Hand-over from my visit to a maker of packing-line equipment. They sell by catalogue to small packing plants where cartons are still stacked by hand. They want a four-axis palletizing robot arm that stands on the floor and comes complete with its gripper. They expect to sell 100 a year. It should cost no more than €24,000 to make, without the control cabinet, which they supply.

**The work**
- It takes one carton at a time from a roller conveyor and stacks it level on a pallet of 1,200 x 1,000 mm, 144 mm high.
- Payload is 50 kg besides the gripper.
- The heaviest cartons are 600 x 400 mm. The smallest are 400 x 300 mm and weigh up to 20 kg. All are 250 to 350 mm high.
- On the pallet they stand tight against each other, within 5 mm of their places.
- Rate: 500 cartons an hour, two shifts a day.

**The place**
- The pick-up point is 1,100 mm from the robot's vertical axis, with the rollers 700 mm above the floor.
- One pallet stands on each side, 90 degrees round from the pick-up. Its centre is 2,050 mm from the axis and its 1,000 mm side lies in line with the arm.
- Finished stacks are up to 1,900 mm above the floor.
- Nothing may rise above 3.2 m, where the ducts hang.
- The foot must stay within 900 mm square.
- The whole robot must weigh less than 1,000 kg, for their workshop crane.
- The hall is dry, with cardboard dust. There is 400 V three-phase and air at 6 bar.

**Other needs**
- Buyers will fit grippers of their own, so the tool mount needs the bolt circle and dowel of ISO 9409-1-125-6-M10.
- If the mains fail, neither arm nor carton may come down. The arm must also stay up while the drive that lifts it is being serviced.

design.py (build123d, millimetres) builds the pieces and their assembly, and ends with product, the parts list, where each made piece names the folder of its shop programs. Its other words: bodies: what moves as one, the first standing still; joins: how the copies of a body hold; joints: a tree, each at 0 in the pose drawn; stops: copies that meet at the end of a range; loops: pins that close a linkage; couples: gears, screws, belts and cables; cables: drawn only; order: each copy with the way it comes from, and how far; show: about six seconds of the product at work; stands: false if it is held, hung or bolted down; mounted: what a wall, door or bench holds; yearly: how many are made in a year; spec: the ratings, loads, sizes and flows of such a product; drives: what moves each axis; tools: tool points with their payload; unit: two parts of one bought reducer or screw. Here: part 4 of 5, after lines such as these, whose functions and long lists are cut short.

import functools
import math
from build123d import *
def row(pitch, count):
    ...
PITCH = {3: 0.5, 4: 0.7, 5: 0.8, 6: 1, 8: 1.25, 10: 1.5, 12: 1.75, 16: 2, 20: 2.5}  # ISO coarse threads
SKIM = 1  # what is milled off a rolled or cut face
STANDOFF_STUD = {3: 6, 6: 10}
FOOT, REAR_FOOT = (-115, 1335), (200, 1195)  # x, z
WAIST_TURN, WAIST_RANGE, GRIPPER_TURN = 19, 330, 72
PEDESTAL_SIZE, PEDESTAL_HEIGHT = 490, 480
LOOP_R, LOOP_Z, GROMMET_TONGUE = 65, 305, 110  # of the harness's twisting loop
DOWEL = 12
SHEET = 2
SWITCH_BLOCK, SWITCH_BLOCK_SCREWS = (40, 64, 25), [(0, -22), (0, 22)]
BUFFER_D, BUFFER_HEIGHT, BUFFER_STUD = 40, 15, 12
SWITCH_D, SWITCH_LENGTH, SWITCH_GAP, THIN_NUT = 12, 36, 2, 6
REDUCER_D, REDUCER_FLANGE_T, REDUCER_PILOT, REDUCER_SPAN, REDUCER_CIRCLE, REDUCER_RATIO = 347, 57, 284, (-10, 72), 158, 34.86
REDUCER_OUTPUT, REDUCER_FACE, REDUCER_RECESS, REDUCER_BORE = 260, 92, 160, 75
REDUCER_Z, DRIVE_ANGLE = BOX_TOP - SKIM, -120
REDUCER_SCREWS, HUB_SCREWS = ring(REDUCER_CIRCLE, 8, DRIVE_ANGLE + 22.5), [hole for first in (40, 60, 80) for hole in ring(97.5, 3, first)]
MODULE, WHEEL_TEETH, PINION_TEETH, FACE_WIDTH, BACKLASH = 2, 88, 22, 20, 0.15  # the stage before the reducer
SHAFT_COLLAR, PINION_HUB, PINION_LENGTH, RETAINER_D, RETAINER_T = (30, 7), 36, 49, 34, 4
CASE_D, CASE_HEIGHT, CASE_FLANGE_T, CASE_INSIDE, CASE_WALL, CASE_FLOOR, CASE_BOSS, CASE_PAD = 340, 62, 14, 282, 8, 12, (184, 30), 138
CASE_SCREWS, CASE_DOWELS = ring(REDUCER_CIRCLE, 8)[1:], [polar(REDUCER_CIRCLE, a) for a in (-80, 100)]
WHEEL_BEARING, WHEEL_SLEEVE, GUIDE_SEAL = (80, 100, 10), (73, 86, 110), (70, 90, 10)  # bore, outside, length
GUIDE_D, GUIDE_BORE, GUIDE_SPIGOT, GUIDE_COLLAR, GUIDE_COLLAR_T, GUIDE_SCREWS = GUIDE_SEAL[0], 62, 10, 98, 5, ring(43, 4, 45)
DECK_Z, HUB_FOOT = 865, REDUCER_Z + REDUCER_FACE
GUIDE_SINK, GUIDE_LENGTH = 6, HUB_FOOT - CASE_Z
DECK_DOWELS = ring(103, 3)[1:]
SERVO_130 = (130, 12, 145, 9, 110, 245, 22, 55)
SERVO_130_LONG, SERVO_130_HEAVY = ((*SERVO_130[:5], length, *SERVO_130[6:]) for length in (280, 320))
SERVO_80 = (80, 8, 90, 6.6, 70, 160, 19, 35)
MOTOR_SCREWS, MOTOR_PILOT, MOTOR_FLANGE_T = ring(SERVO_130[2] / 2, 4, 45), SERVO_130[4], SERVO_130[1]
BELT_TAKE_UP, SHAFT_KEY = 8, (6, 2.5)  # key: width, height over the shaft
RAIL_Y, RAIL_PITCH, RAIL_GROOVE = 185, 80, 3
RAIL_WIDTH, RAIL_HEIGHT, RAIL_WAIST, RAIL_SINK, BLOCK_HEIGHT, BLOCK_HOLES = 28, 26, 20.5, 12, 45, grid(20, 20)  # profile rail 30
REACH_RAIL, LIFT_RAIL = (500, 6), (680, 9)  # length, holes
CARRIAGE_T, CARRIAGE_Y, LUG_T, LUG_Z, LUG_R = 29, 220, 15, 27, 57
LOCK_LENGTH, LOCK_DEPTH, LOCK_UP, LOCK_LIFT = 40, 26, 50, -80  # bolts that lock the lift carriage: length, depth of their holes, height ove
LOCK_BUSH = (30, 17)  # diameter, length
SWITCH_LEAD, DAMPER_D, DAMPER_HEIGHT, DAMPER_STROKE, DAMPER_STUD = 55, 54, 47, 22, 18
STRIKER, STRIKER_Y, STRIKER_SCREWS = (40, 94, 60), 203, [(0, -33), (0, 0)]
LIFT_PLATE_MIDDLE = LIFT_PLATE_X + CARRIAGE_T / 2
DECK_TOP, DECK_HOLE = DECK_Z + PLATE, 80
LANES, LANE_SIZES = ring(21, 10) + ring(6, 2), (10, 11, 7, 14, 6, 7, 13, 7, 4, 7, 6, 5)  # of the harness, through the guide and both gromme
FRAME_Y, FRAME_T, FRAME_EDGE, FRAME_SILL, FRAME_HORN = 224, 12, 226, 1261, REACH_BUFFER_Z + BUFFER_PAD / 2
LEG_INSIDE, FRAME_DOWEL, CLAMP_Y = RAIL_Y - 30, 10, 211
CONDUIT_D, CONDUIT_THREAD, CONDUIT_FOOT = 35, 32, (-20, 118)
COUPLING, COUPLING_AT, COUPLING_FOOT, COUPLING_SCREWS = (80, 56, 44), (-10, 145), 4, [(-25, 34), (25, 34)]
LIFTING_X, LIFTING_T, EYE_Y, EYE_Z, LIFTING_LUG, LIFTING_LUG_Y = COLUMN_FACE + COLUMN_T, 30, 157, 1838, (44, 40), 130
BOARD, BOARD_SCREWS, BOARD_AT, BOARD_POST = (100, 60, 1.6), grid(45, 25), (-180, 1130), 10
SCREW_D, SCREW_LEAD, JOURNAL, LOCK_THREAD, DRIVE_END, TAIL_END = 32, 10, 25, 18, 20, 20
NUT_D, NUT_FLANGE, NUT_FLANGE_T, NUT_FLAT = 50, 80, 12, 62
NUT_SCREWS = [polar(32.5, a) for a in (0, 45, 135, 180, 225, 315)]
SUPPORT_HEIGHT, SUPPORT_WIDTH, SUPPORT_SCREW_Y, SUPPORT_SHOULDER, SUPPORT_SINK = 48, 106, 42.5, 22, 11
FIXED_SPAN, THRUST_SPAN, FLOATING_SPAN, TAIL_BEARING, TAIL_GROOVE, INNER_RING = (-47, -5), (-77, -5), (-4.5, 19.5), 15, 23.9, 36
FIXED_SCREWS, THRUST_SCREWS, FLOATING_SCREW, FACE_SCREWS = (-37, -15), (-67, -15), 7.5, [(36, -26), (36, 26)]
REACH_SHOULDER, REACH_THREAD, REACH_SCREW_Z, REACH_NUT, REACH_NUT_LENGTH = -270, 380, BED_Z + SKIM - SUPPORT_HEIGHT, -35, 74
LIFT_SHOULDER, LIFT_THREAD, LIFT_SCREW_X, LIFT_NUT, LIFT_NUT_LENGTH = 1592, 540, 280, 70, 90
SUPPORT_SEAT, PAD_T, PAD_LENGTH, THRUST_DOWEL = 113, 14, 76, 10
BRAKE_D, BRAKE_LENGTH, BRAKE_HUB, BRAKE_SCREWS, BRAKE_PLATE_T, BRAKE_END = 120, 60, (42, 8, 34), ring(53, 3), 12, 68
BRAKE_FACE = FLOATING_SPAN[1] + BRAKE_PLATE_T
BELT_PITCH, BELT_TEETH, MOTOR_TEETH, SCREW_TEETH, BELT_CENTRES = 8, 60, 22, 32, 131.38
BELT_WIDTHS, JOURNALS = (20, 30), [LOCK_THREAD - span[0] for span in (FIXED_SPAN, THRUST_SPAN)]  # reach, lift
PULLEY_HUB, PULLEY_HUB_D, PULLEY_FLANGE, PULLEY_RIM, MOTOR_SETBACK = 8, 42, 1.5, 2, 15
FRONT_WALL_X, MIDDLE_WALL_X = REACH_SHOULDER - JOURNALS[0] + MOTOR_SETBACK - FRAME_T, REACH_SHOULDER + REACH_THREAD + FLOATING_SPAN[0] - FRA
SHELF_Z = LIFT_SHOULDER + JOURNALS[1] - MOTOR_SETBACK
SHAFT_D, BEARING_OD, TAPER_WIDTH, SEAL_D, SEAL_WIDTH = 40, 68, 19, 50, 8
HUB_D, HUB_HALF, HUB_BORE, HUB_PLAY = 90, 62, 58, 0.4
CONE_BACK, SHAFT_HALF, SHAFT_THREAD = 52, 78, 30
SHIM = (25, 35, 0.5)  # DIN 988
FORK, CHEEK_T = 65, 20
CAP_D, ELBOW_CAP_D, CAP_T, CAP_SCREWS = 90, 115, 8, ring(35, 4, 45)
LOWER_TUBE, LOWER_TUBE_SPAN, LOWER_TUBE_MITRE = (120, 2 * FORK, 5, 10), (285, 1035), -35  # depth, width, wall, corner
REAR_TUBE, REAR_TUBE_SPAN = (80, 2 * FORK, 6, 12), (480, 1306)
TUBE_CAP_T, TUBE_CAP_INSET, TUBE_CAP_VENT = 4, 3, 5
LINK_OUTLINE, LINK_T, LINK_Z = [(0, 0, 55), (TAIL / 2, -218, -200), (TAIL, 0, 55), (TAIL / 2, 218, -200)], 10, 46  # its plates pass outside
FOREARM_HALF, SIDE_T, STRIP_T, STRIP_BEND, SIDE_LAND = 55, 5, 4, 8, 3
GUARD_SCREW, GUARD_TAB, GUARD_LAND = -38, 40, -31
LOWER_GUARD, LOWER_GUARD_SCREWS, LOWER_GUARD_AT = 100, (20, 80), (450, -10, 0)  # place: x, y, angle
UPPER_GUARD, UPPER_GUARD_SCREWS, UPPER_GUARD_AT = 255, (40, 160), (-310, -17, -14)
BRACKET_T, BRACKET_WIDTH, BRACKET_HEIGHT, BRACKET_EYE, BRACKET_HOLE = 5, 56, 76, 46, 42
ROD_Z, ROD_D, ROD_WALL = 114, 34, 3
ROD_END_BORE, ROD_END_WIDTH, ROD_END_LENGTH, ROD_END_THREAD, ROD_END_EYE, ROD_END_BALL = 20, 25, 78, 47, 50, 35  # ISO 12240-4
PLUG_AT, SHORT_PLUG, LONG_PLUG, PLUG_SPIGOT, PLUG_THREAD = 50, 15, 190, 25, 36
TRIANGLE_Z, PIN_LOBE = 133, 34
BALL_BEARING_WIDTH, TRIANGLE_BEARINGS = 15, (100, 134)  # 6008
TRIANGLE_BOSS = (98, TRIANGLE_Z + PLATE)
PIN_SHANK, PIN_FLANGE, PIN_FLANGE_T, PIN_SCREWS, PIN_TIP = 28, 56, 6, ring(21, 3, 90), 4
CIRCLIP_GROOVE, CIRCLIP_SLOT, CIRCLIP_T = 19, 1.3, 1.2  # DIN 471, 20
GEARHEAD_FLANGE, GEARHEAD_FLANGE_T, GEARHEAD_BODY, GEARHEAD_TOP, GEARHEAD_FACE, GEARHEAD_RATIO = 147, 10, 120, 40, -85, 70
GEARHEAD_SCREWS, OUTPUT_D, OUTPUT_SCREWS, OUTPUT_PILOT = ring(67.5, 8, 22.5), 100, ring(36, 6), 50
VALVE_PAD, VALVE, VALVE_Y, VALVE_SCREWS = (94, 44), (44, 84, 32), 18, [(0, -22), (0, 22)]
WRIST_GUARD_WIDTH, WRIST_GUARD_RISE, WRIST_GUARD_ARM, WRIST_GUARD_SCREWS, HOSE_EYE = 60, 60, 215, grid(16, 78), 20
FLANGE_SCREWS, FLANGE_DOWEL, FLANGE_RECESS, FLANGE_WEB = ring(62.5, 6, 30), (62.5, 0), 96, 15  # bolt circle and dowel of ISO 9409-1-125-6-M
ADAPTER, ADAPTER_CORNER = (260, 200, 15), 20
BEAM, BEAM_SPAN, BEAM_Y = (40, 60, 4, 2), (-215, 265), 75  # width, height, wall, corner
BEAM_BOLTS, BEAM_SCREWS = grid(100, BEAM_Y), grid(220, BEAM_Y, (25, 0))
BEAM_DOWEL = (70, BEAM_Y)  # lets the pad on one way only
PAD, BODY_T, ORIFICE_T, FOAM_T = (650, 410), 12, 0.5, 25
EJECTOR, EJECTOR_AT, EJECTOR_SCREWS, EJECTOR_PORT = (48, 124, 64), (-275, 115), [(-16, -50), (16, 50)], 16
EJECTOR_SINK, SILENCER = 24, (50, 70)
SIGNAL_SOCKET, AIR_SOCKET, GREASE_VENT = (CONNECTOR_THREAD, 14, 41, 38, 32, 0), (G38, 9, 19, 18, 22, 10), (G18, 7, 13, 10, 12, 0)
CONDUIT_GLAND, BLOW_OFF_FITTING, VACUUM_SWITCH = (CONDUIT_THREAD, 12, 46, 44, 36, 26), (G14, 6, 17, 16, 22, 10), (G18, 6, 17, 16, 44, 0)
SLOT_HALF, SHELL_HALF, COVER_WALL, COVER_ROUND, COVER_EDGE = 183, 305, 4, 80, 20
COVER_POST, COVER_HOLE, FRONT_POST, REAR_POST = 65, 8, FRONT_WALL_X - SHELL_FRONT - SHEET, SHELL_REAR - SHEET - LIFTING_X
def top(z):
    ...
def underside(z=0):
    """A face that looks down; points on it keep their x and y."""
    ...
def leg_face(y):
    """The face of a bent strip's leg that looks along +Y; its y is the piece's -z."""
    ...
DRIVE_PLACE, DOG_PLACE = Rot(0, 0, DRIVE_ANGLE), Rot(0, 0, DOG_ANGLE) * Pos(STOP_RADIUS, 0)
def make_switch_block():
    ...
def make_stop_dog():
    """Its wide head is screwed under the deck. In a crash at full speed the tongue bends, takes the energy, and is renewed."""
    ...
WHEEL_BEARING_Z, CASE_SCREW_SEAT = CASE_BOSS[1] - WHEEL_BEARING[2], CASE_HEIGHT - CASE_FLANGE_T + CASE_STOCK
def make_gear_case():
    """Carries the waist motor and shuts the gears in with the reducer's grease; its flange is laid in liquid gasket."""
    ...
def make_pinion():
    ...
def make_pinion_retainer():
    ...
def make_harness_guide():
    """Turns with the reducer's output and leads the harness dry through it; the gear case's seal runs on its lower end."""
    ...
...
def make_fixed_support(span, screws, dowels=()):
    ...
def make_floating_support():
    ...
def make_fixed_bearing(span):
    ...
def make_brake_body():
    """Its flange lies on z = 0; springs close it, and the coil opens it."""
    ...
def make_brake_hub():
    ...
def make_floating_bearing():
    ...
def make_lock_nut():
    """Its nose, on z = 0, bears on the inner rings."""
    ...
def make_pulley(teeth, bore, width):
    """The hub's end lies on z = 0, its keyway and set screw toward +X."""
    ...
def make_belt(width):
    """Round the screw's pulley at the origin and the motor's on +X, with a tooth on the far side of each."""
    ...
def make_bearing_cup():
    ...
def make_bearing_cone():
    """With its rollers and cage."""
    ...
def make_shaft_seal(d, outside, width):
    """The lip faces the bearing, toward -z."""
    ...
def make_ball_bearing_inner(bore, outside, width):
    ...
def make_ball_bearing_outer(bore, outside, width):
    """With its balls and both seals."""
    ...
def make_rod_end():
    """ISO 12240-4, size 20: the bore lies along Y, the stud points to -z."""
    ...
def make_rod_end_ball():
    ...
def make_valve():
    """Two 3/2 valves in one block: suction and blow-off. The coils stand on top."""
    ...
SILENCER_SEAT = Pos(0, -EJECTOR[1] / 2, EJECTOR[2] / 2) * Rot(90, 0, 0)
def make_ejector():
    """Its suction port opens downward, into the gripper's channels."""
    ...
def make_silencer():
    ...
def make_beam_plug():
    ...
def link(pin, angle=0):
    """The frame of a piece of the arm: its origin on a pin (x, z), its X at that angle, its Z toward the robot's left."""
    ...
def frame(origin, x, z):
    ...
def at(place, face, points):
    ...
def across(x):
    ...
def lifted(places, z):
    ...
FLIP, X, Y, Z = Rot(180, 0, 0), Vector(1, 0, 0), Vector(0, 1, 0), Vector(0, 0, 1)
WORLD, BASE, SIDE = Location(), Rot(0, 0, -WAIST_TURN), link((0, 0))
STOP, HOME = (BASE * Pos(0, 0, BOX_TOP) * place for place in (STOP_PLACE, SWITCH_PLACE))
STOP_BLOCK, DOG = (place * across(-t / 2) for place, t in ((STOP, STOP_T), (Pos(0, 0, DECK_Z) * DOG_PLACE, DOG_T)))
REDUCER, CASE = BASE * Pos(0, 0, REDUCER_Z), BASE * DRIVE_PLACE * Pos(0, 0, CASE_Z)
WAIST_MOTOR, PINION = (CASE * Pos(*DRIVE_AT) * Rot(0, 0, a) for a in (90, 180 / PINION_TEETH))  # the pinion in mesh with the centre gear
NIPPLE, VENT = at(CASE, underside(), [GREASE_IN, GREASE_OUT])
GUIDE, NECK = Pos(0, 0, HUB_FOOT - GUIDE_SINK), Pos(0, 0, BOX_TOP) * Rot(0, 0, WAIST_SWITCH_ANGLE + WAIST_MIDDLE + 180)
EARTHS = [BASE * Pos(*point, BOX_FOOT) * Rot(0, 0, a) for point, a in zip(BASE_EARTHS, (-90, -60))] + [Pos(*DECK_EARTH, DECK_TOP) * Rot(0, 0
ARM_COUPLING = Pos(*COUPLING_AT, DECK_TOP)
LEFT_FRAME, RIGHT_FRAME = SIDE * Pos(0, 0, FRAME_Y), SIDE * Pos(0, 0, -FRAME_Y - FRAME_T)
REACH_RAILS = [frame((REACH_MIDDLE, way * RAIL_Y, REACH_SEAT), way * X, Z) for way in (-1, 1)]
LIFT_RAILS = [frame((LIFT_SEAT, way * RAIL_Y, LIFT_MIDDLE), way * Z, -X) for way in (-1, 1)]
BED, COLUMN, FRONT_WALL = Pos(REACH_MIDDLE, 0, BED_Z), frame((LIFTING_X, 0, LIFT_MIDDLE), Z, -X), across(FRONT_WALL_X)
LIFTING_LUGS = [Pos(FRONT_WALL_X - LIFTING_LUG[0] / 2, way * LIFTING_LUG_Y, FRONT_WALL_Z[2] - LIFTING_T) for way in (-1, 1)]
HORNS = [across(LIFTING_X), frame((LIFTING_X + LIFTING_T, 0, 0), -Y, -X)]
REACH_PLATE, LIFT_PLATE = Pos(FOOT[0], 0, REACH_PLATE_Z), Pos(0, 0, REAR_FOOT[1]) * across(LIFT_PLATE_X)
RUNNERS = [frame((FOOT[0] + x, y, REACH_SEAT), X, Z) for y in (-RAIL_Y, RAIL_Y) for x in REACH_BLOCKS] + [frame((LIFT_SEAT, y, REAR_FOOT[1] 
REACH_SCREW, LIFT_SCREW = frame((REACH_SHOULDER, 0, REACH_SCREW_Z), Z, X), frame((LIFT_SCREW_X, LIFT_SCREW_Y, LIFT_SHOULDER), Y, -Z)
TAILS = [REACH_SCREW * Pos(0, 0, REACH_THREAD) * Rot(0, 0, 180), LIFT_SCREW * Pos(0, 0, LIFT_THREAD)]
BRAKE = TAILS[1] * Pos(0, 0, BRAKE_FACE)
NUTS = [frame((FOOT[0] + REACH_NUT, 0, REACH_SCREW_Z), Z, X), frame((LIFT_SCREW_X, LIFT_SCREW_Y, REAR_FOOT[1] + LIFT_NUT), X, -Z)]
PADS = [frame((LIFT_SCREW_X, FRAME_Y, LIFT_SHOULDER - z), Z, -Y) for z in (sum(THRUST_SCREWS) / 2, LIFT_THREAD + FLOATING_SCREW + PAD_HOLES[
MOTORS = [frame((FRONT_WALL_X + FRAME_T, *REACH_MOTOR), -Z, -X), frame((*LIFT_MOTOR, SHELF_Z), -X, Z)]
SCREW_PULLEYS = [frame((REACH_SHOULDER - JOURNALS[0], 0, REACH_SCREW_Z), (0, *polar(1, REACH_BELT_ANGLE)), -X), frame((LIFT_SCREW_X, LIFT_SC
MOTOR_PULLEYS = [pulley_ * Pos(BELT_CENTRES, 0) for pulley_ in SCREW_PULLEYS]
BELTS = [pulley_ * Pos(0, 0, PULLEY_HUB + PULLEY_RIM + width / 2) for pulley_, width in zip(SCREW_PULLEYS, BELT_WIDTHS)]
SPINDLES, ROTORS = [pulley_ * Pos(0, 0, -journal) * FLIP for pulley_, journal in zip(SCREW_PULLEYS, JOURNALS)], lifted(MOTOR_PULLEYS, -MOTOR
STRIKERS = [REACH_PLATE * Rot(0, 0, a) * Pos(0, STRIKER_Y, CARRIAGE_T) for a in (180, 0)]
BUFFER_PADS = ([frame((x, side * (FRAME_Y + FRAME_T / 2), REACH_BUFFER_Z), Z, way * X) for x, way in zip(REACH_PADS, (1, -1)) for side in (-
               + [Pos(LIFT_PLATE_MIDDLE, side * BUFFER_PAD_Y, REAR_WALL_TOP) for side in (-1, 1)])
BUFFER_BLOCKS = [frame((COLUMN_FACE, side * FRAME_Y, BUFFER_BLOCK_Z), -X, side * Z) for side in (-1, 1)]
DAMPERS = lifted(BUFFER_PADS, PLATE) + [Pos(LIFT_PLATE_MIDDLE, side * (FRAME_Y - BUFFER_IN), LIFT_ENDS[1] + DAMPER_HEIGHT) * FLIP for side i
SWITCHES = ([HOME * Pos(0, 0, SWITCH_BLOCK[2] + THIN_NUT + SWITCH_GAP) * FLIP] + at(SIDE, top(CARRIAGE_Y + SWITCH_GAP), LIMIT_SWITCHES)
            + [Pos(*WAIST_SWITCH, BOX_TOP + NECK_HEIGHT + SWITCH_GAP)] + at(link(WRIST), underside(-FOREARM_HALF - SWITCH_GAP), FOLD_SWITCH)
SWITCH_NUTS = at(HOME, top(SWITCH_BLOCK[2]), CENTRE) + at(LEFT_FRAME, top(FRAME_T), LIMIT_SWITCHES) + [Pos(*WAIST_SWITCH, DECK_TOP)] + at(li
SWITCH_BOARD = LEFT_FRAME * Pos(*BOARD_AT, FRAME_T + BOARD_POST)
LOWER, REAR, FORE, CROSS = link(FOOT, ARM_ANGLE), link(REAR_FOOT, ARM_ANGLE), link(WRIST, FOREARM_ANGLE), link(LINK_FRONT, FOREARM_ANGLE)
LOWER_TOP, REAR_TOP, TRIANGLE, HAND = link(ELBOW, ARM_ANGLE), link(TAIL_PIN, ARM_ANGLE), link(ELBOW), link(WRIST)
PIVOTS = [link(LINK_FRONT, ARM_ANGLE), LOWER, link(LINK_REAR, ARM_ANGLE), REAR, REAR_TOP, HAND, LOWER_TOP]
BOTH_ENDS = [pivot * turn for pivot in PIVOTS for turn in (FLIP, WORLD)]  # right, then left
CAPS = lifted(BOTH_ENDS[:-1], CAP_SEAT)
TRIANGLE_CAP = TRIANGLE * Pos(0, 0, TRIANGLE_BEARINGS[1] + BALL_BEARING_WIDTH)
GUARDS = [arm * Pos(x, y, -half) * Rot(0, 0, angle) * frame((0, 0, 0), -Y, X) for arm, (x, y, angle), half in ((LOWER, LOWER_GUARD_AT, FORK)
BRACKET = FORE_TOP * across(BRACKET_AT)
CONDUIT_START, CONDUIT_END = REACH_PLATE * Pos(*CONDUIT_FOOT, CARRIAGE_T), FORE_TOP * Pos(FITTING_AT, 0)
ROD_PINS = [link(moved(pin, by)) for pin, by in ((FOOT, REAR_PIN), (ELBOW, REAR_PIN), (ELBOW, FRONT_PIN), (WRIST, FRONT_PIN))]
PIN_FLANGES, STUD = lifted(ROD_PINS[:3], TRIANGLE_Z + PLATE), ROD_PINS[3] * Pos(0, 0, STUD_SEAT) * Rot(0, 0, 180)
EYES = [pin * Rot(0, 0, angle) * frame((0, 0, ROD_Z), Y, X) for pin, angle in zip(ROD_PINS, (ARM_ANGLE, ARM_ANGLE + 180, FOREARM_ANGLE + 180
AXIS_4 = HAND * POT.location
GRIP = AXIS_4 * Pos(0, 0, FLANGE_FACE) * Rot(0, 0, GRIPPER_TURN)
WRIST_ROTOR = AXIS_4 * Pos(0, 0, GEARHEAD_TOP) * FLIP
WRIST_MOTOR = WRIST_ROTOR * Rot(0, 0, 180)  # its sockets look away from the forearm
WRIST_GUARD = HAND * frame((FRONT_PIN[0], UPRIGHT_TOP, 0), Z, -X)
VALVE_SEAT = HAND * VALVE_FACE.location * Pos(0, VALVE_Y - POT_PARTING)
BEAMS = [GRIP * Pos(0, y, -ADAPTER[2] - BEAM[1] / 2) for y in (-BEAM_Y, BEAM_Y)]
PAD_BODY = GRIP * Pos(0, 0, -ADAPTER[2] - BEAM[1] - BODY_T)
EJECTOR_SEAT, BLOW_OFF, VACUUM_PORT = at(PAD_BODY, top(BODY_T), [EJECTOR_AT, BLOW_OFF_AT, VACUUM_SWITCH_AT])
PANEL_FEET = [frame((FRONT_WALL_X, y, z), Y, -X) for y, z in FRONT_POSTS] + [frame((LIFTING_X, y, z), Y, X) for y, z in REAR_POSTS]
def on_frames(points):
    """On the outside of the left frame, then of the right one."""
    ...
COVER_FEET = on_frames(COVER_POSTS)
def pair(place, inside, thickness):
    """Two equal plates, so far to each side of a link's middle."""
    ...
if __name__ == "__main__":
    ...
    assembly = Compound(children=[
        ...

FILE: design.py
        HOME * make_switch_block(),  # Switch block
        *[place * make_socket_screw(6, 30) for place in at(HOME, top(SWITCH_BLOCK[2] - 7), SWITCH_BLOCK_SCREWS)],  # Switch block screw
        *[place * make_proximity_switch() for place in SWITCHES],  # Proximity switch
        *[place * make_nut(12, True) for place in SWITCH_NUTS],  # Switch nut
        GUIDE * make_harness_guide(),  # Harness guide

        *[place * make_socket_screw(4, 12) for place in at(GUIDE, top(GUIDE_COLLAR_T), GUIDE_SCREWS)],  # Guide screw
        REDUCER * make_reducer_case(),  # Waist reducer
        REDUCER * DRIVE_PLACE * make_reducer_input(),  # Waist reducer input
        Pos(0, 0, REDUCER_Z) * make_reducer_output(),  # Waist reducer output
        *[place * make_socket_screw(16, 75) for place in at(REDUCER, top(REDUCER_FLANGE_T), REDUCER_SCREWS)],  # Reducer screw
        CASE * make_gear_case(),  # Gear case
        *[place * make_dowel(8, 24) for place in at(CASE, top(CASE_HEIGHT - 12), CASE_DOWELS)],  # Case dowel
        *[place * make_socket_screw(8, 30) for place in at(CASE, underside(CASE_SCREW_SEAT), CASE_SCREWS)],  # Case screw
        CASE * Pos(0, 0, WHEEL_BEARING_Z) * make_ball_bearing_outer(*WHEEL_BEARING),  # Centre bearing outer ring
        CASE * Pos(0, 0, WHEEL_BEARING_Z) * make_ball_bearing_inner(*WHEEL_BEARING),  # Centre bearing inner ring
        CASE * Pos(0, 0, GUIDE_SEAL[2]) * FLIP * make_shaft_seal(*GUIDE_SEAL),  # Guide seal
        NIPPLE * make_grease_nipple(),  # Grease nipple
        VENT * make_fitting(*GREASE_VENT),  # Grease vent
        PINION * Pos(0, 0, SHAFT_COLLAR[1]) * make_pinion(),  # Pinion
        PINION * Pos(0, 0, SHAFT_COLLAR[1] + PINION_LENGTH) * make_pinion_retainer(),  # Pinion retainer
        PINION * Pos(0, 0, SHAFT_COLLAR[1] + PINION_LENGTH + RETAINER_T) * make_socket_screw(8, 20),  # Pinion screw
        WAIST_MOTOR * make_servo_case(SERVO_130_HEAVY),  # Waist motor
        PINION * make_waist_rotor(),  # Waist rotor
        *[place * make_socket_screw(8, 30) for place in at(WAIST_MOTOR, underside(-MOTOR_FLANGE_T), MOTOR_SCREWS)],  # Waist motor screw
        Pos(0, 0, HUB_FOOT) * make_waist_hub(),  # Waist hub
        *[place * make_dowel(DOWEL, 40) for place in at(WORLD, top(DECK_TOP - 40), DECK_DOWELS)],  # Deck dowel
        *[place * make_socket_screw(16, 120) for place in at(WORLD, top(DECK_TOP), HUB_SCREWS)],  # Hub screw
        Pos(0, 0, DECK_Z) * make_deck(),  # Deck
        Pos(0, 0, DECK_TOP) * make_harness_grommet(),  # Harness grommet
        BASE * Pos(0, 2 * LOOP_R, PEDESTAL_HEIGHT) * make_harness_grommet(-1),  # Pedestal grommet
        ARM_COUPLING * make_arm_coupling(),  # Arm coupling
        *[place * make_socket_screw(5, 16) for place in at(ARM_COUPLING, top(COUPLING_FOOT), COUPLING_SCREWS)],  # Coupling screw
        *[place * make_earth_lug() for place in EARTHS],  # Earth lug
        *[place * make_socket_screw(6, 12) for place in lifted(EARTHS, LUG_PALM)],  # Earth screw
        DOG * make_stop_dog(),  # Stop dog
        *[place * make_socket_screw(16, 40) for place in at(WORLD, top(DECK_TOP), DECK_DOG_HOLES)],  # Dog screw
        *[place * make_side_frame() for place in (LEFT_FRAME, RIGHT_FRAME)],  # Side frame
        Pos(0, FRAME_Y + FRAME_T) * across(LIFT_SCREW_X - FRAME_T / 2) * make_frame_rib(),  # Frame rib
        across(MIDDLE_WALL_X) * make_middle_wall(),  # Middle wall
        Pos(0, 0, DECK_TOP) * across(LIFT_PLATE_MIDDLE - FRAME_T / 2) * make_rear_wall(),  # Rear wall
        Pos(0, 0, SHELF_Z) * make_motor_shelf(),  # Motor shelf
        BED * make_reach_bed(),  # Reach bed
        COLUMN * make_lift_column(),  # Lift column
        *[place * make_socket_screw(10, 30) for place in on_frames(FRAME_SCREWS)],  # Frame screw
        *[place * make_dowel(FRAME_DOWEL, 28) for place in lifted(on_frames(FRAME_DOWELS), -28)],  # Frame dowel
        FRONT_WALL * make_front_wall(),  # Front wall
        *[place * make_socket_screw(10, 30) for place in at(FRONT_WALL, underside(), FRONT_WALL_HOLES)],  # Front wall screw
        *[place * make_support_pad() for place in PADS],  # Support pad
        *[place * make_lifting_horn() for place in HORNS],  # Lifting horn
        *[place * make_socket_screw(12, 70) for place in at(COLUMN, underside(-LIFTING_T), COLUMN_HOLES)],  # Horn screw
        *[place * make_lifting_lug() for place in LIFTING_LUGS],  # Lifting lug
        *[place * make_eye_bolt() for place in [horn * EYE_FACE.location * Rot(0, 0, 90) for horn in HORNS] + lifted(LIFTING_LUGS, LIFTING_T)],  # Eye bolt
        *[place * make_rail(*REACH_RAIL) for place in REACH_RAILS],  # Reach rail
        *[place * make_rail(*LIFT_RAIL) for place in LIFT_RAILS],  # Lift rail
        *[rail * Pos(x, 0, RAIL_HEIGHT - RAIL_SINK) * make_socket_screw(8, 30) for rails, (_, count) in ((REACH_RAILS, REACH_RAIL), (LIFT_RAILS, LIFT_RAIL)) for rail in rails for x in row(RAIL_PITCH, count)],  # Rail screw
        *[place * make_runner_block() for place in RUNNERS],  # Runner block
        *[place * make_socket_screw(8, 30) for place in at(REACH_PLATE, top(CARRIAGE_T - 8), REACH_PLATE_HOLES) + at(LIFT_PLATE, underside(8), LIFT_PLATE_HOLES)],  # Runner screw
        REACH_PLATE * make_reach_plate(),  # Reach plate
        *[place * make_reach_lug() for place in pair(link(FOOT, -90), LUG_Z, LUG_T)],  # Reach lug
        NUTS[0] * make_reach_nut_bracket(),  # Reach nut bracket
        link(FOOT) * Pos(0, 0, TRIANGLE_Z) * make_rod_anchor(),  # Rod anchor
        LIFT_PLATE * make_lift_plate(),  # Lift plate
        *[place * make_lift_lug() for place in pair(link(REAR_FOOT), LUG_Z, LUG_T)],  # Lift lug
        NUTS[1] * make_lift_nut_bracket(),  # Lift nut bracket
        SPINDLES[0] * make_ball_screw(0, REACH_THREAD),  # Reach screw
        SPINDLES[1] * make_ball_screw(1, LIFT_THREAD, braked=True),  # Lift screw
        NUTS[0] * make_ball_nut(REACH_NUT_LENGTH),  # Reach nut
        NUTS[1] * make_ball_nut(LIFT_NUT_LENGTH),  # Lift nut
        *[place * make_socket_screw(8, 25) for nut in NUTS for place in at(nut, underside(-NUT_FLANGE_T), NUT_SCREWS)],  # Ball nut screw
        REACH_SCREW * make_fixed_support(FIXED_SPAN, FIXED_HOLES),  # Fixed support
        REACH_SCREW * make_fixed_bearing(FIXED_SPAN),  # Fixed bearing
        LIFT_SCREW * make_fixed_support(THRUST_SPAN, THRUST_HOLES, THRUST_DOWELS),  # Thrust support
        LIFT_SCREW * make_fixed_bearing(THRUST_SPAN),  # Thrust bearing
        *[screw * Pos(0, 0, span[0]) * make_lock_nut() for screw, span in ((REACH_SCREW, FIXED_SPAN), (LIFT_SCREW, THRUST_SPAN))],  # Lock nut
        *[place * make_floating_support() for place in TAILS],  # Floating support
        *[place * make_floating_bearing() for place in TAILS],  # Floating bearing
        *[place * make_circlip(TAIL_GROOVE, 4.4) for place in lifted(TAILS, TAIL_BEARING)],  # Screw circlip
        *[place * make_socket_screw(10, 80) for place in lifted(at(REACH_SCREW, SUPPORT_FACE, FIXED_HOLES), -SUPPORT_SINK)],  # Support screw
        *[place * make_socket_screw(10, 90) for place in lifted(at(LIFT_SCREW, SUPPORT_FACE, THRUST_HOLES) + at(TAILS[1], SUPPORT_FACE, FLOATING_HOLES), -SUPPORT_SINK)],  # Pad screw
        *[place * make_dowel(THRUST_DOWEL, 36) for place in at(RIGHT_FRAME, top(0), SUPPORT_DOWELS)],  # Thrust dowel
        *[place * make_socket_screw(8, 45) for place in at(TAILS[0], top(FLOATING_SPAN[1]), FACE_SCREWS)],  # Tail screw
        *[place * make_washer(*WASHER[8]) for place in at(TAILS[0], underside(FLOATING_SPAN[0] - FRAME_T), FACE_SCREWS)],  # Tail washer
        *[place * make_nut(8) for place in at(TAILS[0], underside(FLOATING_SPAN[0] - FRAME_T - WASHER[8][2]), FACE_SCREWS)],  # Tail nut
        BRAKE * Pos(0, 0, -BRAKE_PLATE_T) * make_brake_plate(),  # Brake plate
        *[place * make_socket_screw(8, 35) for place in at(TAILS[1], underside(FLOATING_SPAN[0]), FACE_SCREWS)],  # Brake plate screw
        BRAKE * make_brake_body(),  # Screw brake
        SPINDLES[1] * Pos(0, 0, LIFT_THREAD + BRAKE_FACE) * make_brake_hub(),  # Screw brake hub
        *[place * make_socket_screw(6, 70) for place in at(BRAKE, top(BRAKE_LENGTH), BRAKE_SCREWS)],  # Brake screw
        *[spindle * key * make_key(*SCREW_KEY) for spindle, key in zip(SPINDLES + SPINDLES[1:], PULLEY_KEYS + [BRAKE_KEY])],  # Screw key
        SCREW_PULLEYS[0] * make_pulley(SCREW_TEETH, DRIVE_END, BELT_WIDTHS[0]),  # Screw pulley
        SCREW_PULLEYS[1] * make_pulley(SCREW_TEETH, DRIVE_END, BELT_WIDTHS[1]),  # Wide screw pulley
        MOTOR_PULLEYS[0] * make_pulley(MOTOR_TEETH, SERVO_130[6], BELT_WIDTHS[0]),  # Motor pulley
        MOTOR_PULLEYS[1] * make_pulley(MOTOR_TEETH, SERVO_130[6], BELT_WIDTHS[1]),  # Wide motor pulley
        *[place * Plane.YZ.offset(d / 2 + SHAFT_KEY[1] + 6).location * Pos(0, PULLEY_HUB / 2) * make_set_screw(5, 6) for places, d in ((SCREW_PULLEYS, DRIVE_END), (MOTOR_PULLEYS, SERVO_130[6])) for place in places],  # Pulley screw
        BELTS[0] * make_belt(BELT_WIDTHS[0]),  # Belt
        BELTS[1] * make_belt(BELT_WIDTHS[1]),  # Wide belt
        MOTORS[0] * make_servo_case(SERVO_130),  # Reach motor
        ROTORS[0] * make_servo_rotor(SERVO_130),  # Reach rotor
        MOTORS[1] * make_servo_case(SERVO_130_LONG),  # Lift motor
        ROTORS[1] * make_servo_rotor(SERVO_130_LONG),  # Lift rotor
        *[place * make_socket_screw(8, 35) for motor in MOTORS for place in at(motor, underside(-MOTOR_FLANGE_T), MOTOR_SCREWS)],  # Motor screw
        *[place * make_washer(*WASHER[8]) for motor in MOTORS for place in at(motor, top(FRAME_T), MOTOR_SCREWS)],  # Motor washer
        *[place * make_locking_nut() for motor in MOTORS for place in at(motor, top(FRAME_T + WASHER[8][2]), MOTOR_SCREWS)],  # Motor nut
        *[place * make_buffer_block() for place in BUFFER_BLOCKS],  # Buffer block
        *[place * make_buffer_pad() for place in BUFFER_PADS],  # Buffer pad
        *[place * make_damper() for place in DAMPERS],  # Carriage buffer
        *[place * make_striker() for place in STRIKERS],  # Striker
        *[place * make_socket_screw(16, 80) for striker in STRIKERS for place in at(striker, top(STRIKER[2]), STRIKER_SCREWS)],  # Striker screw
        *[place * make_socket_screw(12, 30) for place in on_frames(BUFFER_SCREWS)],  # Buffer block screw
        *[place * make_lock_bush() for place in lifted(on_frames(LOCK_HOLES), -FRAME_T)],  # Lock bush
        *[place * make_bolt(16, LOCK_LENGTH) for place in lifted(on_frames(LOCK_HOLES), LOCK_LENGTH - FRAME_T)],  # Lock bolt
        *[place * make_lock_spacer() for place in lifted(on_frames(LOCK_HOLES), LOCK_BUSH[1] - FRAME_T)],  # Lock spacer
        *[place * make_standoff(3, BOARD_POST) for place in at(LEFT_FRAME, top(FRAME_T), BOARD_POSTS)],  # Board post
        SWITCH_BOARD * make_switch_board(),  # Switch board
        *[place * make_socket_screw(3, 6) for place in at(SWITCH_BOARD, top(BOARD[2]), BOARD_SCREWS)],  # Board screw
        *[place * make_pivot_hub() for place in PIVOTS],  # Pivot hub
        *[place * make_bearing_cup() for place in lifted(BOTH_ENDS, CONE_BACK - TAPER_WIDTH)],  # Bearing cup
        *[place * make_bearing_cone() for place in lifted(BOTH_ENDS, CONE_BACK - TAPER_WIDTH)],  # Bearing cone
        *[place * make_shaft_seal(SEAL_D, BEARING_OD, SEAL_WIDTH) for place in lifted(BOTH_ENDS, HUB_HALF - SEAL_WIDTH)],  # Shaft seal
        *[place * make_pivot_shaft() for place in lifted(PIVOTS[:-1], -SHAFT_HALF)],  # Pivot shaft
        LOWER_TOP * Pos(0, 0, -SHAFT_HALF) * make_elbow_shaft(),  # Elbow shaft
        *[place * make_washer(*SHIM) for place in lifted(PIVOTS[:-1], PIVOT_SHAFT - SHAFT_HALF) + lifted([LOWER_TOP], ELBOW_SHAFT - SHAFT_HALF)],  # Preload shim
        *[place * make_pivot_cap() for place in CAPS[:10]],  # Pivot cap
        *[place * make_wrist_cap() for place in CAPS[10:12]],  # Wrist cap
        CAPS[12] * make_elbow_cap(),  # Elbow cap
        *[place * make_sunk_screw(6, 20) for cap_ in CAPS for place in at(cap_, top(CAP_T), CAP_SCREWS)],  # Cap screw
        *[place * make_sunk_screw(12, 40) for place in lifted(CAPS, CAP_T) + lifted([TRIANGLE], TRIANGLE_BOSS[1] + 1 + CAP_T)],  # Shaft screw
        LOWER * make_lower_arm_tube(),  # Lower arm tube
        LOWER * across(LOWER_TUBE_SPAN[1]) * make_lower_arm_cap(),  # Lower arm cap
        LOWER * Pos(LOWER_TUBE_SPAN[0], 0) * Rot(0, 0, -LOWER_TUBE_MITRE) * across(-TUBE_CAP_T) * make_foot_cap(),  # Foot cap
        *[place * make_foot_cheek() for place in pair(LOWER, FORK, CHEEK_T)],  # Foot cheek
        *[place * make_elbow_cheek() for place in pair(LOWER_TOP, FORK, CHEEK_T)],  # Elbow cheek
        REAR * make_rear_arm_tube(),  # Rear arm tube
        *[REAR * across(x) * make_rear_arm_cap() for x in (REAR_TUBE_SPAN[0] - TUBE_CAP_T, REAR_TUBE_SPAN[1])],  # Rear arm cap
        *[place * make_rear_cheek() for place in pair(REAR, FORK, CHEEK_T)],  # Rear cheek
        *[place * make_tail_cheek() for place in pair(REAR_TOP, FORK, CHEEK_T)],  # Tail cheek
        *[place * make_link_plate() for place in pair(CROSS, LINK_Z, LINK_T)],  # Link plate
        *[place * make_forearm_side() for place in pair(FORE, FOREARM_HALF - SIDE_T, SIDE_T)],  # Forearm side
        FORE * make_forearm_top(),  # Forearm top
        FORE * Pos(0, STRIP_T / 2 - STRIP_R) * Rot(90, 0, 0) * make_forearm_bottom(),  # Forearm bottom
        GUARDS[0] * make_lower_guard(),  # Lower guard
        GUARDS[1] * make_upper_guard(),  # Upper guard
        *[guard * Pos(GUARD_SCREW, SHEET, z) * Rot(-90, 0, 0) * make_button_screw(5, 8) for guard, screws in zip(GUARDS, (LOWER_GUARD_SCREWS, UPPER_GUARD_SCREWS)) for z in screws],  # Guard screw
        BRACKET * make_conduit_bracket(),  # Conduit bracket
        BRACKET * Pos(0, BRACKET_EYE) * make_conduit_grommet(),  # Conduit grommet
        CONDUIT_START * make_fitting(*CONDUIT_GLAND),  # Conduit gland
        REACH_PLATE * Pos(*CONDUIT_FOOT, -SKIM) * FLIP * make_cable_gland(),  # Cable gland
        CONDUIT_END * make_conduit_elbow(),  # Conduit elbow
        TRIANGLE * Pos(0, 0, CONE_BACK) * make_elbow_sleeve(),  # Elbow sleeve
        TRIANGLE * Pos(0, 0, TRIANGLE_BOSS[0]) * make_triangle_boss(),  # Triangle boss
        TRIANGLE * Pos(0, 0, TRIANGLE_Z) * make_triangle_plate(),  # Triangle plate
        *[TRIANGLE * Pos(0, 0, z) * make_ball_bearing_outer(SHAFT_D, BEARING_OD, BALL_BEARING_WIDTH) for z in TRIANGLE_BEARINGS],  # Triangle bearing outer ring
        *[TRIANGLE * Pos(0, 0, z) * make_ball_bearing_inner(SHAFT_D, BEARING_OD, BALL_BEARING_WIDTH) for z in TRIANGLE_BEARINGS],  # Triangle bearing inner ring
        TRIANGLE * Pos(0, 0, TRIANGLE_BEARINGS[0] + BALL_BEARING_WIDTH) * make_bearing_spacer(),  # Bearing spacer
        TRIANGLE_CAP * make_triangle_cap(),  # Triangle cap
        *[place * make_rod_pin() for place in PIN_FLANGES],  # Rod pin
        STUD * make_rod_stud(),  # Rod stud
        *[place * make_sunk_screw(5, 16) for pin in PIN_FLANGES + [STUD] for place in at(pin, top(PIN_FLANGE_T), PIN_SCREWS)],  # Pin screw
        *[place * make_circlip(CIRCLIP_GROOVE, 4) for place in lifted(ROD_PINS[:3], ROD_Z - ROD_END_WIDTH / 2 - CIRCLIP_T) + lifted(ROD_PINS[3:], ROD_Z + ROD_END_WIDTH / 2)],  # Pin circlip
        *[place * FLIP * make_rod_end() for place in EYES],  # Rod end
        *[place * make_rod_end_ball() for place in EYES],  # Rod end ball
        *[place * make_nut(20, True) for place in lifted(EYES, PLUG_AT - ROD_END_BORE / 2)],  # Rod nut
        *[place * make_rod_plug() for place in lifted(EYES[:3], PLUG_AT)],  # Rod plug
        EYES[3] * Pos(0, 0, PLUG_AT) * make_rod_shank(),  # Rod shank
        EYES[0] * Pos(0, 0, PLUG_AT + SHORT_PLUG) * make_lower_rod_tube(),  # Lower rod tube
        EYES[2] * Pos(0, 0, PLUG_AT + SHORT_PLUG) * make_upper_rod_tube(),  # Upper rod tube
        HAND * make_wrist_body(),  # Wrist body
        AXIS_4 * make_gearhead_case(),  # Wrist gearhead
        AXIS_4 * make_gearhead_input(),  # Wrist gearhead input

        AXIS_4 * Rot(0, 0, GRIPPER_TURN) * make_gearhead_output(),  # Wrist gearhead output
        *[place * make_socket_screw(6, 25) for place in at(AXIS_4, underside(GEARHEAD_UNDERSIDE), GEARHEAD_SCREWS)],  # Gearhead screw
        WRIST_MOTOR * make_servo_case(SERVO_80),  # Wrist motor
        WRIST_ROTOR * make_servo_rotor(SERVO_80),  # Wrist rotor
        *[place * make_socket_screw(6, 20) for place in at(WRIST_MOTOR, underside(-SERVO_80[1]), WRIST_MOTOR_SCREWS)],  # Wrist motor screw
        WRIST_GUARD * make_wrist_guard(),  # Wrist guard
        *[place * make_button_screw(5, 10) for place in at(WRIST_GUARD, leg_face(SHEET), [(y, x) for x, y in WRIST_GUARD_SCREWS])],  # Wrist guard screw
        VALVE_SEAT * make_valve(),  # Valve
        *[place * make_socket_screw(5, 35) for place in at(VALVE_SEAT, top(VALVE[2] - 5), VALVE_SCREWS)],  # Valve screw
        GRIP * make_tool_flange(),  # Tool flange
        *[place * make_socket_screw(8, 30) for place in at(GRIP, underside(FLANGE_HEIGHT - FLANGE_WEB), OUTPUT_SCREWS)],  # Flange screw
        GRIP * Pos(*FLANGE_DOWEL, -13) * make_dowel(10, 24),  # Flange dowel
        GRIP * Pos(0, 0, -ADAPTER[2]) * make_gripper_adapter(),  # Gripper adapter
        GRIP * Pos(*BEAM_DOWEL, -25) * make_dowel(8, 24),  # Beam dowel
        *[place * make_sunk_screw(10, 30) for place in at(GRIP, underside(-ADAPTER[2]), FLANGE_SCREWS)],  # Adapter screw
        *[place * make_gripper_beam() for place in BEAMS],  # Gripper beam
        *[beam * frame((x, 0, 0), Y, way * X) * make_beam_plug() for beam in BEAMS for x, way in zip(BEAM_SPAN, (-1, 1))],  # Beam plug
        PAD_BODY * make_gripper_body(),  # Gripper body
        *[place * make_beam_sleeve() for place in at(PAD_BODY, top(BODY_T), BEAM_BOLTS + BEAM_SCREWS)],  # Beam sleeve
        *[place * make_socket_screw(8, 70) for place in at(GRIP, top(-ADAPTER[2]), BEAM_SCREWS)],  # Beam screw
        *[place * make_socket_screw(8, 80) for place in at(PAD_BODY, underside(7), BEAM_BOLTS)],  # Beam bolt
        PAD_BODY * Pos(0, 0, -ORIFICE_T) * make_orifice_plate(),  # Orifice plate
        PAD_BODY * Pos(0, 0, -ORIFICE_T - FOAM_T) * make_foam_pad(),  # Foam pad
        EJECTOR_SEAT * make_ejector(),  # Ejector
        *[place * make_socket_screw(5, 50) for place in at(EJECTOR_SEAT, top(EJECTOR[2] - EJECTOR_SINK), EJECTOR_SCREWS)],  # Ejector screw
        EJECTOR_SEAT * SILENCER_SEAT * make_silencer(),  # Silencer
        BLOW_OFF * make_fitting(*BLOW_OFF_FITTING),  # Blow-off fitting
        VACUUM_PORT * make_fitting(*VACUUM_SWITCH),  # Vacuum switch
        *[place * make_standoff(6, FRONT_POST) for place in PANEL_FEET[:2]],  # Front post
        *[place * make_standoff(6, REAR_POST) for place in PANEL_FEET[2:]],  # Panel post
        SIDE * make_front_panel(),  # Front panel
        SIDE * make_rear_panel(),  # Rear panel
        *[place * make_button_screw(6, 12) for place in lifted(PANEL_FEET[:2], FRONT_POST + SHEET) + lifted(PANEL_FEET[2:], REAR_POST + SHEET) + at(WORLD, underside(DECK_Z - SHEET), FRONT_LIP_SCREWS + REAR_LIP_SCREWS)],  # Panel screw
        *[place * make_standoff(6, COVER_POST) for place in COVER_FEET],  # Cover post
        SIDE * Pos(0, 0, SLOT_HALF) * make_left_cover(),  # Left cover
        frame((0, SLOT_HALF, 0), -X, Y) * make_right_cover(),  # Right cover
        *[place * make_washer(*COVER_WASHER) for place in lifted(COVER_FEET, COVER_POST + COVER_WALL)],  # Cover washer
        *[place * make_button_screw(6, 16) for place in lifted(COVER_FEET, COVER_POST + COVER_WALL + COVER_WASHER[2])],  # Cover screw
    ])


# ======== The product ========

WHITE, ORANGE, DARK, GREY, BLACK = "#efeee8 paint", "#d8401f paint", "#33353a paint", "#9a9c9c paint", "black paint"
S235, S355, C45, DC01, ALLOY = "mild steel S235", "structural steel S355", "steel C45", "steel DC01", "aluminium 6061-T6"


def made(material, finish, **more):
    return {"material": material, "finish": finish, **more}


def bought(name, material=None, finish=None, grams=None, threads=(), **more):
    entry = {"bought": name, "material": material, "finish": finish, "grams": grams, "threads": list(threads), **more}
    return {key: value for key, value in entry.items() if value}


def thread(d, start, end, male=False, pitch=None, at=(0, 0)):
    return {"male": male, "d": d, "pitch": pitch or PITCH[d], "from": [*at, start], "to": [*at, end]}


def tapped_at(points, d, start, end):
    return [thread(d, start, end, at=point) for point in points]


def servo(rating, kilos):
    name = f"AC servo motor, {rating}, 3000 rpm at most, with 24 V holding brake, thermal protector and multi-turn absolute encoder"
    return bought(name, "steel", BLACK, 940 * kilos), bought(name, "steel", "bright steel", 60 * kilos)


def ball_screw(length, journal, nut, kilonewtons, nut_grams):
    name = f"ball screw and nut 32 x 10, thread {length} long, {kilonewtons} kN"
    return (bought(name, "bearing steel", "bright steel", round(5.7 * length + 6.2 * journal), [thread(SCREW_D, 0, length, True, SCREW_LEAD), thread(JOURNAL, -journal, LOCK_THREAD - journal, True, 1.5)]),
            bought(name, "bearing steel", "grey steel", nut_grams, [thread(SCREW_D, -NUT_FLANGE_T, nut - NUT_FLANGE_T, pitch=SCREW_LEAD)]))


def fitting(name, sizes, pitch, finish, grams):
    return bought(name, "brass", finish, grams, [thread(sizes[0], 0, -sizes[1], True, pitch)])


def standoff(d, length):
    return bought(f"male-female hexagon standoff M{d} x {length} + {STANDOFF_STUD[d]}, steel", "zinc steel", "zinc steel", round(d * d * length / 55),
                  [thread(d, 0, -STANDOFF_STUD[d], True), thread(d, length, length - 2 * d)])


def pulley(teeth, bore, width, grams):
    return bought(f"timing pulley HTD 8M, {teeth} teeth, {width} mm belt, bore {bore}, keyway", "steel C45", "blackened steel", grams,
                  [{"male": False, "d": 5, "pitch": PITCH[5], "from": [bore / 2 + SHAFT_KEY[1], 0, PULLEY_HUB / 2], "to": [PULLEY_HUB_D / 2, 0, PULLEY_HUB / 2]}])


def belt(width, grade=""):
    return bought(f"timing belt round-tooth 8 mm, {width} wide, endless, {BELT_TEETH * BELT_PITCH} long, {BELT_TEETH} teeth{grade}", "rubber", "black rubber", round(2.3 * width), flexible=True)


WAIST_SERVO, REACH_SERVO = servo("130 flange, 3.8 kW, 15 N m, 400 V, heavy rotor of 46 kg cm2, oil seal", 18), servo("130 flange, 2.6 kW, 10 N m, 400 V", 12.5)
LIFT_SERVO, WRIST_SERVO = servo("130 flange, 3.8 kW, 15 N m, 400 V", 16), servo("80 flange, 750 W, 2.4 N m, 400 V", 3.4)
REACH_SET, LIFT_SET = ball_screw(REACH_THREAD, JOURNALS[0], REACH_NUT_LENGTH, 30.8, 800), ball_screw(LIFT_THREAD, JOURNALS[1], LIFT_NUT_LENGTH, 47.1, 935)
REDUCER_NAME = f"hollow cycloidal reducer 200C, {REDUCER_RATIO}:1, 1960 N m, 4900 peak, moment 8820 N m, 1 arcmin, sealed, with centre gear of {WHEEL_TEETH} teeth, module {MODULE}"
GEARHEAD_NAME = f"planetary gearbox with flange output 110, {GEARHEAD_RATIO}:1, 220 N m"
THRUST_NAME = "fixed support unit 25 with four 60 degree angular-contact bearings 7602025, three in tandem, 47.5 kN dynamic"
CENTRE_NAME, BRAKE_NAME = "ball bearing 61816, 80 x 100 x 10", f"spring-applied servo holding brake 32 N m, 24 V, 1.5 A, bore {DRIVE_END}, {BRAKE_D} x {BRAKE_LENGTH}, with flange"
GROMMET = bought(f"split multi-cable strain-relief grommet for an {DECK_HOLE} mm hole, {len(LANES)} cables", "rubber", "black rubber", 130)
FIXED_NAME, FLOATING_NAME = "fixed support unit BK25, heavy duty, with paired 60 degree angular-contact bearings 7602025, 44 kN static", "floating support unit BF25 with ball bearing"
TAPER_NAME, BALL_NAME, ROD_END_NAME = "taper roller bearing 32008, 40 x 68 x 19", "ball bearing 6008-2RS, 40 x 68 x 15", "rod end M20 x 1.5, male, right-hand, bore 20, 42.5 kN"
BUFFER = bought(f"polyurethane buffer {BUFFER_D} x {BUFFER_HEIGHT} with M8 stud", "rubber", "black rubber", 40, [thread(8, 0, -BUFFER_STUD, True)])

B, T, G, W = ["base"], ["turret"], ["gripper"], ["wrist"]
RC, LC, LA, RA, FA, TR = ["reach carriage"], ["lift carriage"], ["lower arm"], ["rear arm"], ["forearm"], ["triangle"]
SPINDLE, ROTOR, ROD = ["reach screw", "lift screw"], ["reach rotor", "lift rotor"], ["lower rod", "lower rod", "upper rod", "upper rod"]
HUBS, FORKS = ["cross link"] + RC + ["cross link"] + LC + 3 * FA, 2 * LA + 3 * RA + W + LA  # what holds each pivot's hub, and its shaft
PIN_HOLDERS = RC + 2 * TR + W


def times(count, bodies):
    return [body for body in bodies for _ in range(count)]


# The bill of materials: for each piece the body of each of its copies, and what it is
BILL = {
    "Floor plate": (B, made(S235, WHITE)),
    "Leg": (4 * B, made(S235, WHITE)),
    "Stretcher": (4 * B, made(S235, WHITE)),
    "Pedestal top": (B, made(S235, WHITE)),
    "Anchor": (8 * B, bought("ROD M20x50")),
    "Anchor washer": (8 * B, bought("ISO7089 M20")),
    "Anchor nut": (8 * B, bought("ISO4032 M20")),
    "Levelling bolt": (4 * B, bought("ISO4017 M16x40")),
    "Levelling nut": (4 * B, bought("ISO4035 M16")),
    "Base dowel": (2 * B, bought("ISO2338 12x36")),
    "Base flange": (B, made(S235, WHITE)),
    "Base wall": (2 * B, made(S235, WHITE)),
    "Base top": (B, made(S235, WHITE)),
    "Neck": (B, made(S235, WHITE)),
    "Neck screw": (3 * B, bought("ISO4026 M5x5", finish=WHITE)),
    "Base washer": (4 * B, bought("ISO7089 M20")),
    "Base bolt": (4 * B, bought("ISO4017 M20x45")),
    "Base panel": (B, made(DC01, "#55585a paint")),
    "Base panel screw": (4 * B, bought("ISO7380 M6x10")),
    "Connector plate": (B, made(S235, "#55585a paint")),
    "Connector plate screw": (4 * B, bought("ISO7380 M6x16")),
    "Power socket": (B, bought("rectangular heavy-duty connector, size 16B, panel, keyed, 32 pins and earth, 500 V, 16 A", "aluminium", GREY, 290)),
    "Socket screw": (4 * B, bought("ISO4762 M4x10")),
    "Signal socket": (B, fitting("circular signal connector M32, panel, keyed, 55 pins, shielded, 60 V, 3 A", SIGNAL_SOCKET, 1.5, "nickel", 160)),
    "Air inlet": (B, fitting("push-in bulkhead fitting G3/8, 10 mm tube, 10 bar", AIR_SOCKET, 1.337, "nickel", 40)),
    "Stop block": (B, made(S235, ORANGE)),
    "Waist buffer": (2 * B, BUFFER),
    "Switch block": (B, made(S235, ORANGE)),
    "Switch block screw": (2 * B, bought("ISO4762 M6x30")),
    "Proximity switch": (B + 5 * T + W, bought("inductive proximity switch M12 x 1, 4 mm, PNP, 24 V, 10 mA", "brass", "nickel", 25, [thread(SWITCH_D, 0, SWITCH_LENGTH - 4, True, 1)])),
    "Switch nut": (B + 5 * T + W, bought("ISO4035 M12x1")),
    "Harness guide": (T, made(C45, "blackened steel")),
    "Guide screw": (4 * T, bought("ISO4762 M4x12")),
    "Waist reducer": (B, bought(REDUCER_NAME, "steel", "grey steel", 20600)),
    "Waist reducer input": (["centre gear"], bought(REDUCER_NAME, "steel", "bright steel", 4400)),
    "Waist reducer output": (T, bought(REDUCER_NAME, "steel", "grey steel", 35000, tapped_at(HUB_SCREWS, 16, REDUCER_FACE, REDUCER_FACE - 30)
                                       + tapped_at(GUIDE_SCREWS, 4, REDUCER_FACE - GUIDE_SINK, REDUCER_FACE - GUIDE_SINK - 10))),
    "Reducer screw": (8 * B, bought("ISO4762 M16x75")),
    "Gear case": (B, made("aluminium A356", "aluminium")),
    "Case dowel": (2 * B, bought("ISO2338 8x24")),
    "Case screw": (7 * B, bought("ISO4762 M8x30")),
    "Centre bearing outer ring": (B, bought(CENTRE_NAME, "bearing steel 100Cr6", "ground steel", 95)),
    "Centre bearing inner ring": (["centre gear"], bought(CENTRE_NAME, "bearing steel 100Cr6", "ground steel", 55)),
    "Guide seal": (B, bought("rotary shaft seal 70 x 90 x 10, type A, nbr", "rubber", "black rubber", 48)),
    "Grease nipple": (B, bought("grease nipple M6, DIN 71412 A, straight", "zinc steel", "zinc steel", 3.1, [thread(6, -5.5, 0, True)])),
    "Grease vent": (B, fitting("grease relief fitting G1/8, opens at 0.3 bar", GREASE_VENT, 0.907, "nickel", 12)),
    "Pinion": (["waist rotor"], made("case-hardening steel 16MnCr5", "bright steel")),
    "Pinion retainer": (["waist rotor"], made(C45, "blackened steel")),
    "Pinion screw": (["waist rotor"], bought("ISO4762 M8x20")),
    "Waist motor": (B, WAIST_SERVO[0]),
    "Waist rotor": (["waist rotor"], {**WAIST_SERVO[1], "threads": [thread(8, SERVO_130[7], SERVO_130[7] - 19)]}),
    "Waist motor screw": (4 * B, bought("ISO4762 M8x30")),
    "Waist hub": (T, made(ALLOY, "aluminium")),
    "Deck dowel": (2 * T, bought("ISO2338 12x40")),
    "Hub screw": (9 * T, bought("ISO4762 M16x120")),
    "Deck": (T, made(S235, DARK)),
    "Harness grommet": (T, GROMMET),
    "Pedestal grommet": (B, GROMMET),
    "Arm coupling": (T, bought("modular connector with housing and hood, keyed: 500 V power, shielded encoder, 24 V signal and 10 mm air modules", "aluminium", GREY, 380)),
    "Coupling screw": (2 * T, bought("ISO4762 M5x16")),
    "Earth lug": (2 * B + T, bought("bare ring terminal 6 mm2, M6", "copper, tinned", "tin", 2.1)),
    "Earth screw": (2 * B + T, bought("ISO4762 M6x12")),
    "Stop dog": (T, made(S355, DARK)),
    "Dog screw": (4 * T, bought("ISO4762 M16x40")),
    "Side frame": (2 * T, made(S235, DARK)),
    "Frame rib": (T, made(S235, DARK)),
    "Front wall": (T, made(S235, DARK)),
    "Middle wall": (T, made(S235, DARK)),
    "Rear wall": (T, made(S235, DARK)),
    "Reach bed": (T, made(S235, DARK)),
    "Lift column": (T, made(S235, DARK)),
    "Frame screw": (2 * len(FRAME_SCREWS) * T, bought("ISO4762 M10x30")),
    "Frame dowel": (8 * T, bought("ISO2338 10x28")),
    "Front wall screw": (4 * T, bought("ISO4762 M10x30")),
    "Support pad": (2 * T, made(S235, "blackened steel")),
    "Motor shelf": (T, made(S235, DARK)),
    "Lifting horn": (2 * T, made(S235, DARK)),
    "Horn screw": (4 * T, bought("ISO4762 M12x70")),
    "Lifting lug": (2 * T, made(S235, DARK)),
    "Eye bolt": (4 * T, bought("eye bolt DIN580 M16, 700 kg, steel C15E, zinc-plated", "forged steel C15E", "zinc steel", 273, [thread(16, -27, 0, True)])),
    "Reach rail": (2 * T, bought(f"profile rail 30, {REACH_RAIL[0]} long", "bearing steel", "ground steel", 2240)),
    "Lift rail": (2 * T, bought(f"profile rail 30, {LIFT_RAIL[0]} long", "bearing steel", "ground steel", 3040)),
    "Rail screw": (2 * (REACH_RAIL[1] + LIFT_RAIL[1]) * T, bought("ISO4762 M8x30")),
    "Runner block": (4 * RC + 4 * LC, bought("ball runner block for profile rail 30, with wipers, 38.7 kN", "bearing steel", "ground steel", 880, tapped_at(BLOCK_HOLES, 8, BLOCK_HEIGHT, BLOCK_HEIGHT - 10))),
    "Runner screw": (16 * RC + 16 * LC, bought("ISO4762 M8x30")),
    "Reach plate": (RC, made(S235, DARK)),
    "Reach lug": (2 * RC, made(S235, DARK)),
    "Reach nut bracket": (RC, made(S235, DARK)),
    "Rod anchor": (RC, made(S235, DARK)),
    "Lift plate": (LC, made(S235, DARK)),
    "Lift lug": (2 * LC, made(S235, DARK)),
    "Lift nut bracket": (LC, made(S235, DARK)),
    "Reach screw": (SPINDLE[:1], REACH_SET[0]),
    "Lift screw": (SPINDLE[1:], LIFT_SET[0]),
    "Reach nut": (RC, REACH_SET[1]),
    "Lift nut": (LC, LIFT_SET[1]),
    "Ball nut screw": (6 * RC + 6 * LC, bought("ISO4762 M8x25")),
    "Fixed support": (T, bought(FIXED_NAME, "steel", "blackened steel", 2000)),
    "Fixed bearing": (SPINDLE[:1], bought(FIXED_NAME, "bearing steel", "ground steel", 230)),
    "Thrust support": (T, bought(THRUST_NAME, "steel", "blackened steel", 3500)),
    "Thrust bearing": (SPINDLE[1:], bought(THRUST_NAME, "bearing steel", "ground steel", 380)),
    "Lock nut": (SPINDLE, bought("precision lock nut M25 x 1.5", "steel", "blackened steel", 70, [thread(JOURNAL, 0, -16, pitch=1.5)])),
    "Floating support": (2 * T, bought(FLOATING_NAME, "steel", "blackened steel", 1150)),
    "Floating bearing": (SPINDLE, bought(FLOATING_NAME, "bearing steel", "ground steel", 90)),
    "Screw circlip": (SPINDLE, bought("shaft circlip DIN 471 25 x 1.2, groove 23.9 x 1.3", "spring steel", "blackened spring steel", 2)),
    "Support screw": (4 * T, bought("ISO4762 M10x80")),
    "Pad screw": (6 * T, bought("ISO4762 M10x90")),
    "Thrust dowel": (2 * T, bought("ISO2338 10x36")),
    "Tail screw": (2 * T, bought("ISO4762 M8x45")),
    "Tail washer": (2 * T, bought("ISO7089 M8")),
    "Tail nut": (2 * T, bought("ISO4032 M8")),
    "Brake plate": (T, made(S235, "blackened steel")),
    "Brake plate screw": (2 * T, bought("ISO4762 M8x35")),
    "Screw brake": (T, bought(BRAKE_NAME, "steel", "zinc steel", 3600)),
    "Screw brake hub": (SPINDLE[1:], bought(BRAKE_NAME, "steel", "bright steel", 260)),
    "Brake screw": (3 * T, bought("ISO4762 M6x70")),
    "Screw key": (SPINDLE + SPINDLE[1:], bought("parallel key DIN6885 A 6 x 6 x 25, steel C45", C45, "bright steel", 7)),
    "Screw pulley": (SPINDLE[:1], pulley(SCREW_TEETH, DRIVE_END, BELT_WIDTHS[0], 860)),
    "Wide screw pulley": (SPINDLE[1:], pulley(SCREW_TEETH, DRIVE_END, BELT_WIDTHS[1], 1180)),
    "Motor pulley": (ROTOR[:1], pulley(MOTOR_TEETH, SERVO_130[6], BELT_WIDTHS[0], 390)),
    "Wide motor pulley": (ROTOR[1:], pulley(MOTOR_TEETH, SERVO_130[6], BELT_WIDTHS[1], 520)),
    "Pulley screw": (SPINDLE + ROTOR, bought("ISO4026 M5x6")),
    "Belt": (T, belt(BELT_WIDTHS[0], ", high-torque grade")),
    "Wide belt": (T, belt(BELT_WIDTHS[1], ", high-torque grade")),
    "Reach motor": (T, REACH_SERVO[0]),
    "Reach rotor": (ROTOR[:1], REACH_SERVO[1]),
    "Lift motor": (T, LIFT_SERVO[0]),
    "Lift rotor": (ROTOR[1:], LIFT_SERVO[1]),
    "Motor screw": (8 * T, bought("ISO4762 M8x35")),
    "Motor washer": (8 * T, bought("ISO7089 M8")),
    "Motor nut": (8 * T, bought("ISO7040 M8")),
    "Buffer block": (2 * T, made(S235, "blackened steel")),
    "Buffer pad": (6 * T, made(S235, DARK)),
    "Carriage buffer": (8 * T, bought(f"elastomer profile damper {DAMPER_D} x {DAMPER_HEIGHT} with M12 screw, stroke {DAMPER_STROKE}, 330 J in an emergency stop", "rubber", "black rubber", 80,
                                      [thread(12, 0, -DAMPER_STUD, True)])),
    "Striker": (2 * RC, made(S235, "blackened steel")),
    "Striker screw": (4 * RC, bought("ISO4762 M16x80")),
    "Buffer block screw": (4 * T, bought("ISO4762 M12x30")),
    "Lock bush": (2 * T, made(S235, DARK)),
    "Lock bolt": (2 * T, bought("ISO4017 M16x40")),
    "Lock spacer": (2 * T, made(S235, "blackened steel")),
    "Board post": (4 * T, standoff(3, BOARD_POST)),
    "Switch board": (T, made("FR4", "green")),
    "Board screw": (4 * T, bought("ISO4762 M3x6")),
    "Pivot hub": (HUBS, made(S355, WHITE)),  # the two in the carriages take their dark paint
    "Bearing cup": (times(2, HUBS), bought(TAPER_NAME, "bearing steel 100Cr6", "ground steel", 89)),
    "Bearing cone": (times(2, FORKS), bought(TAPER_NAME, "bearing steel 100Cr6", "ground steel", 181)),
    "Shaft seal": (times(2, HUBS), bought("rotary shaft seal 50 x 68 x 8, type A, nbr", "rubber", "black rubber", 28)),
    "Pivot shaft": (FORKS[:-1], made(C45, "ground steel")),
    "Elbow shaft": (LA, made(C45, "ground steel")),
    "Preload shim": (FORKS, bought("shim ring 25 x 35 x 0.5, steel, DIN 988", "steel strip, cold rolled", "steel", 1.85)),
    "Pivot cap": (times(2, FORKS[:5]), made(C45, "blackened steel")),
    "Wrist cap": (2 * W, made(C45, WHITE)),
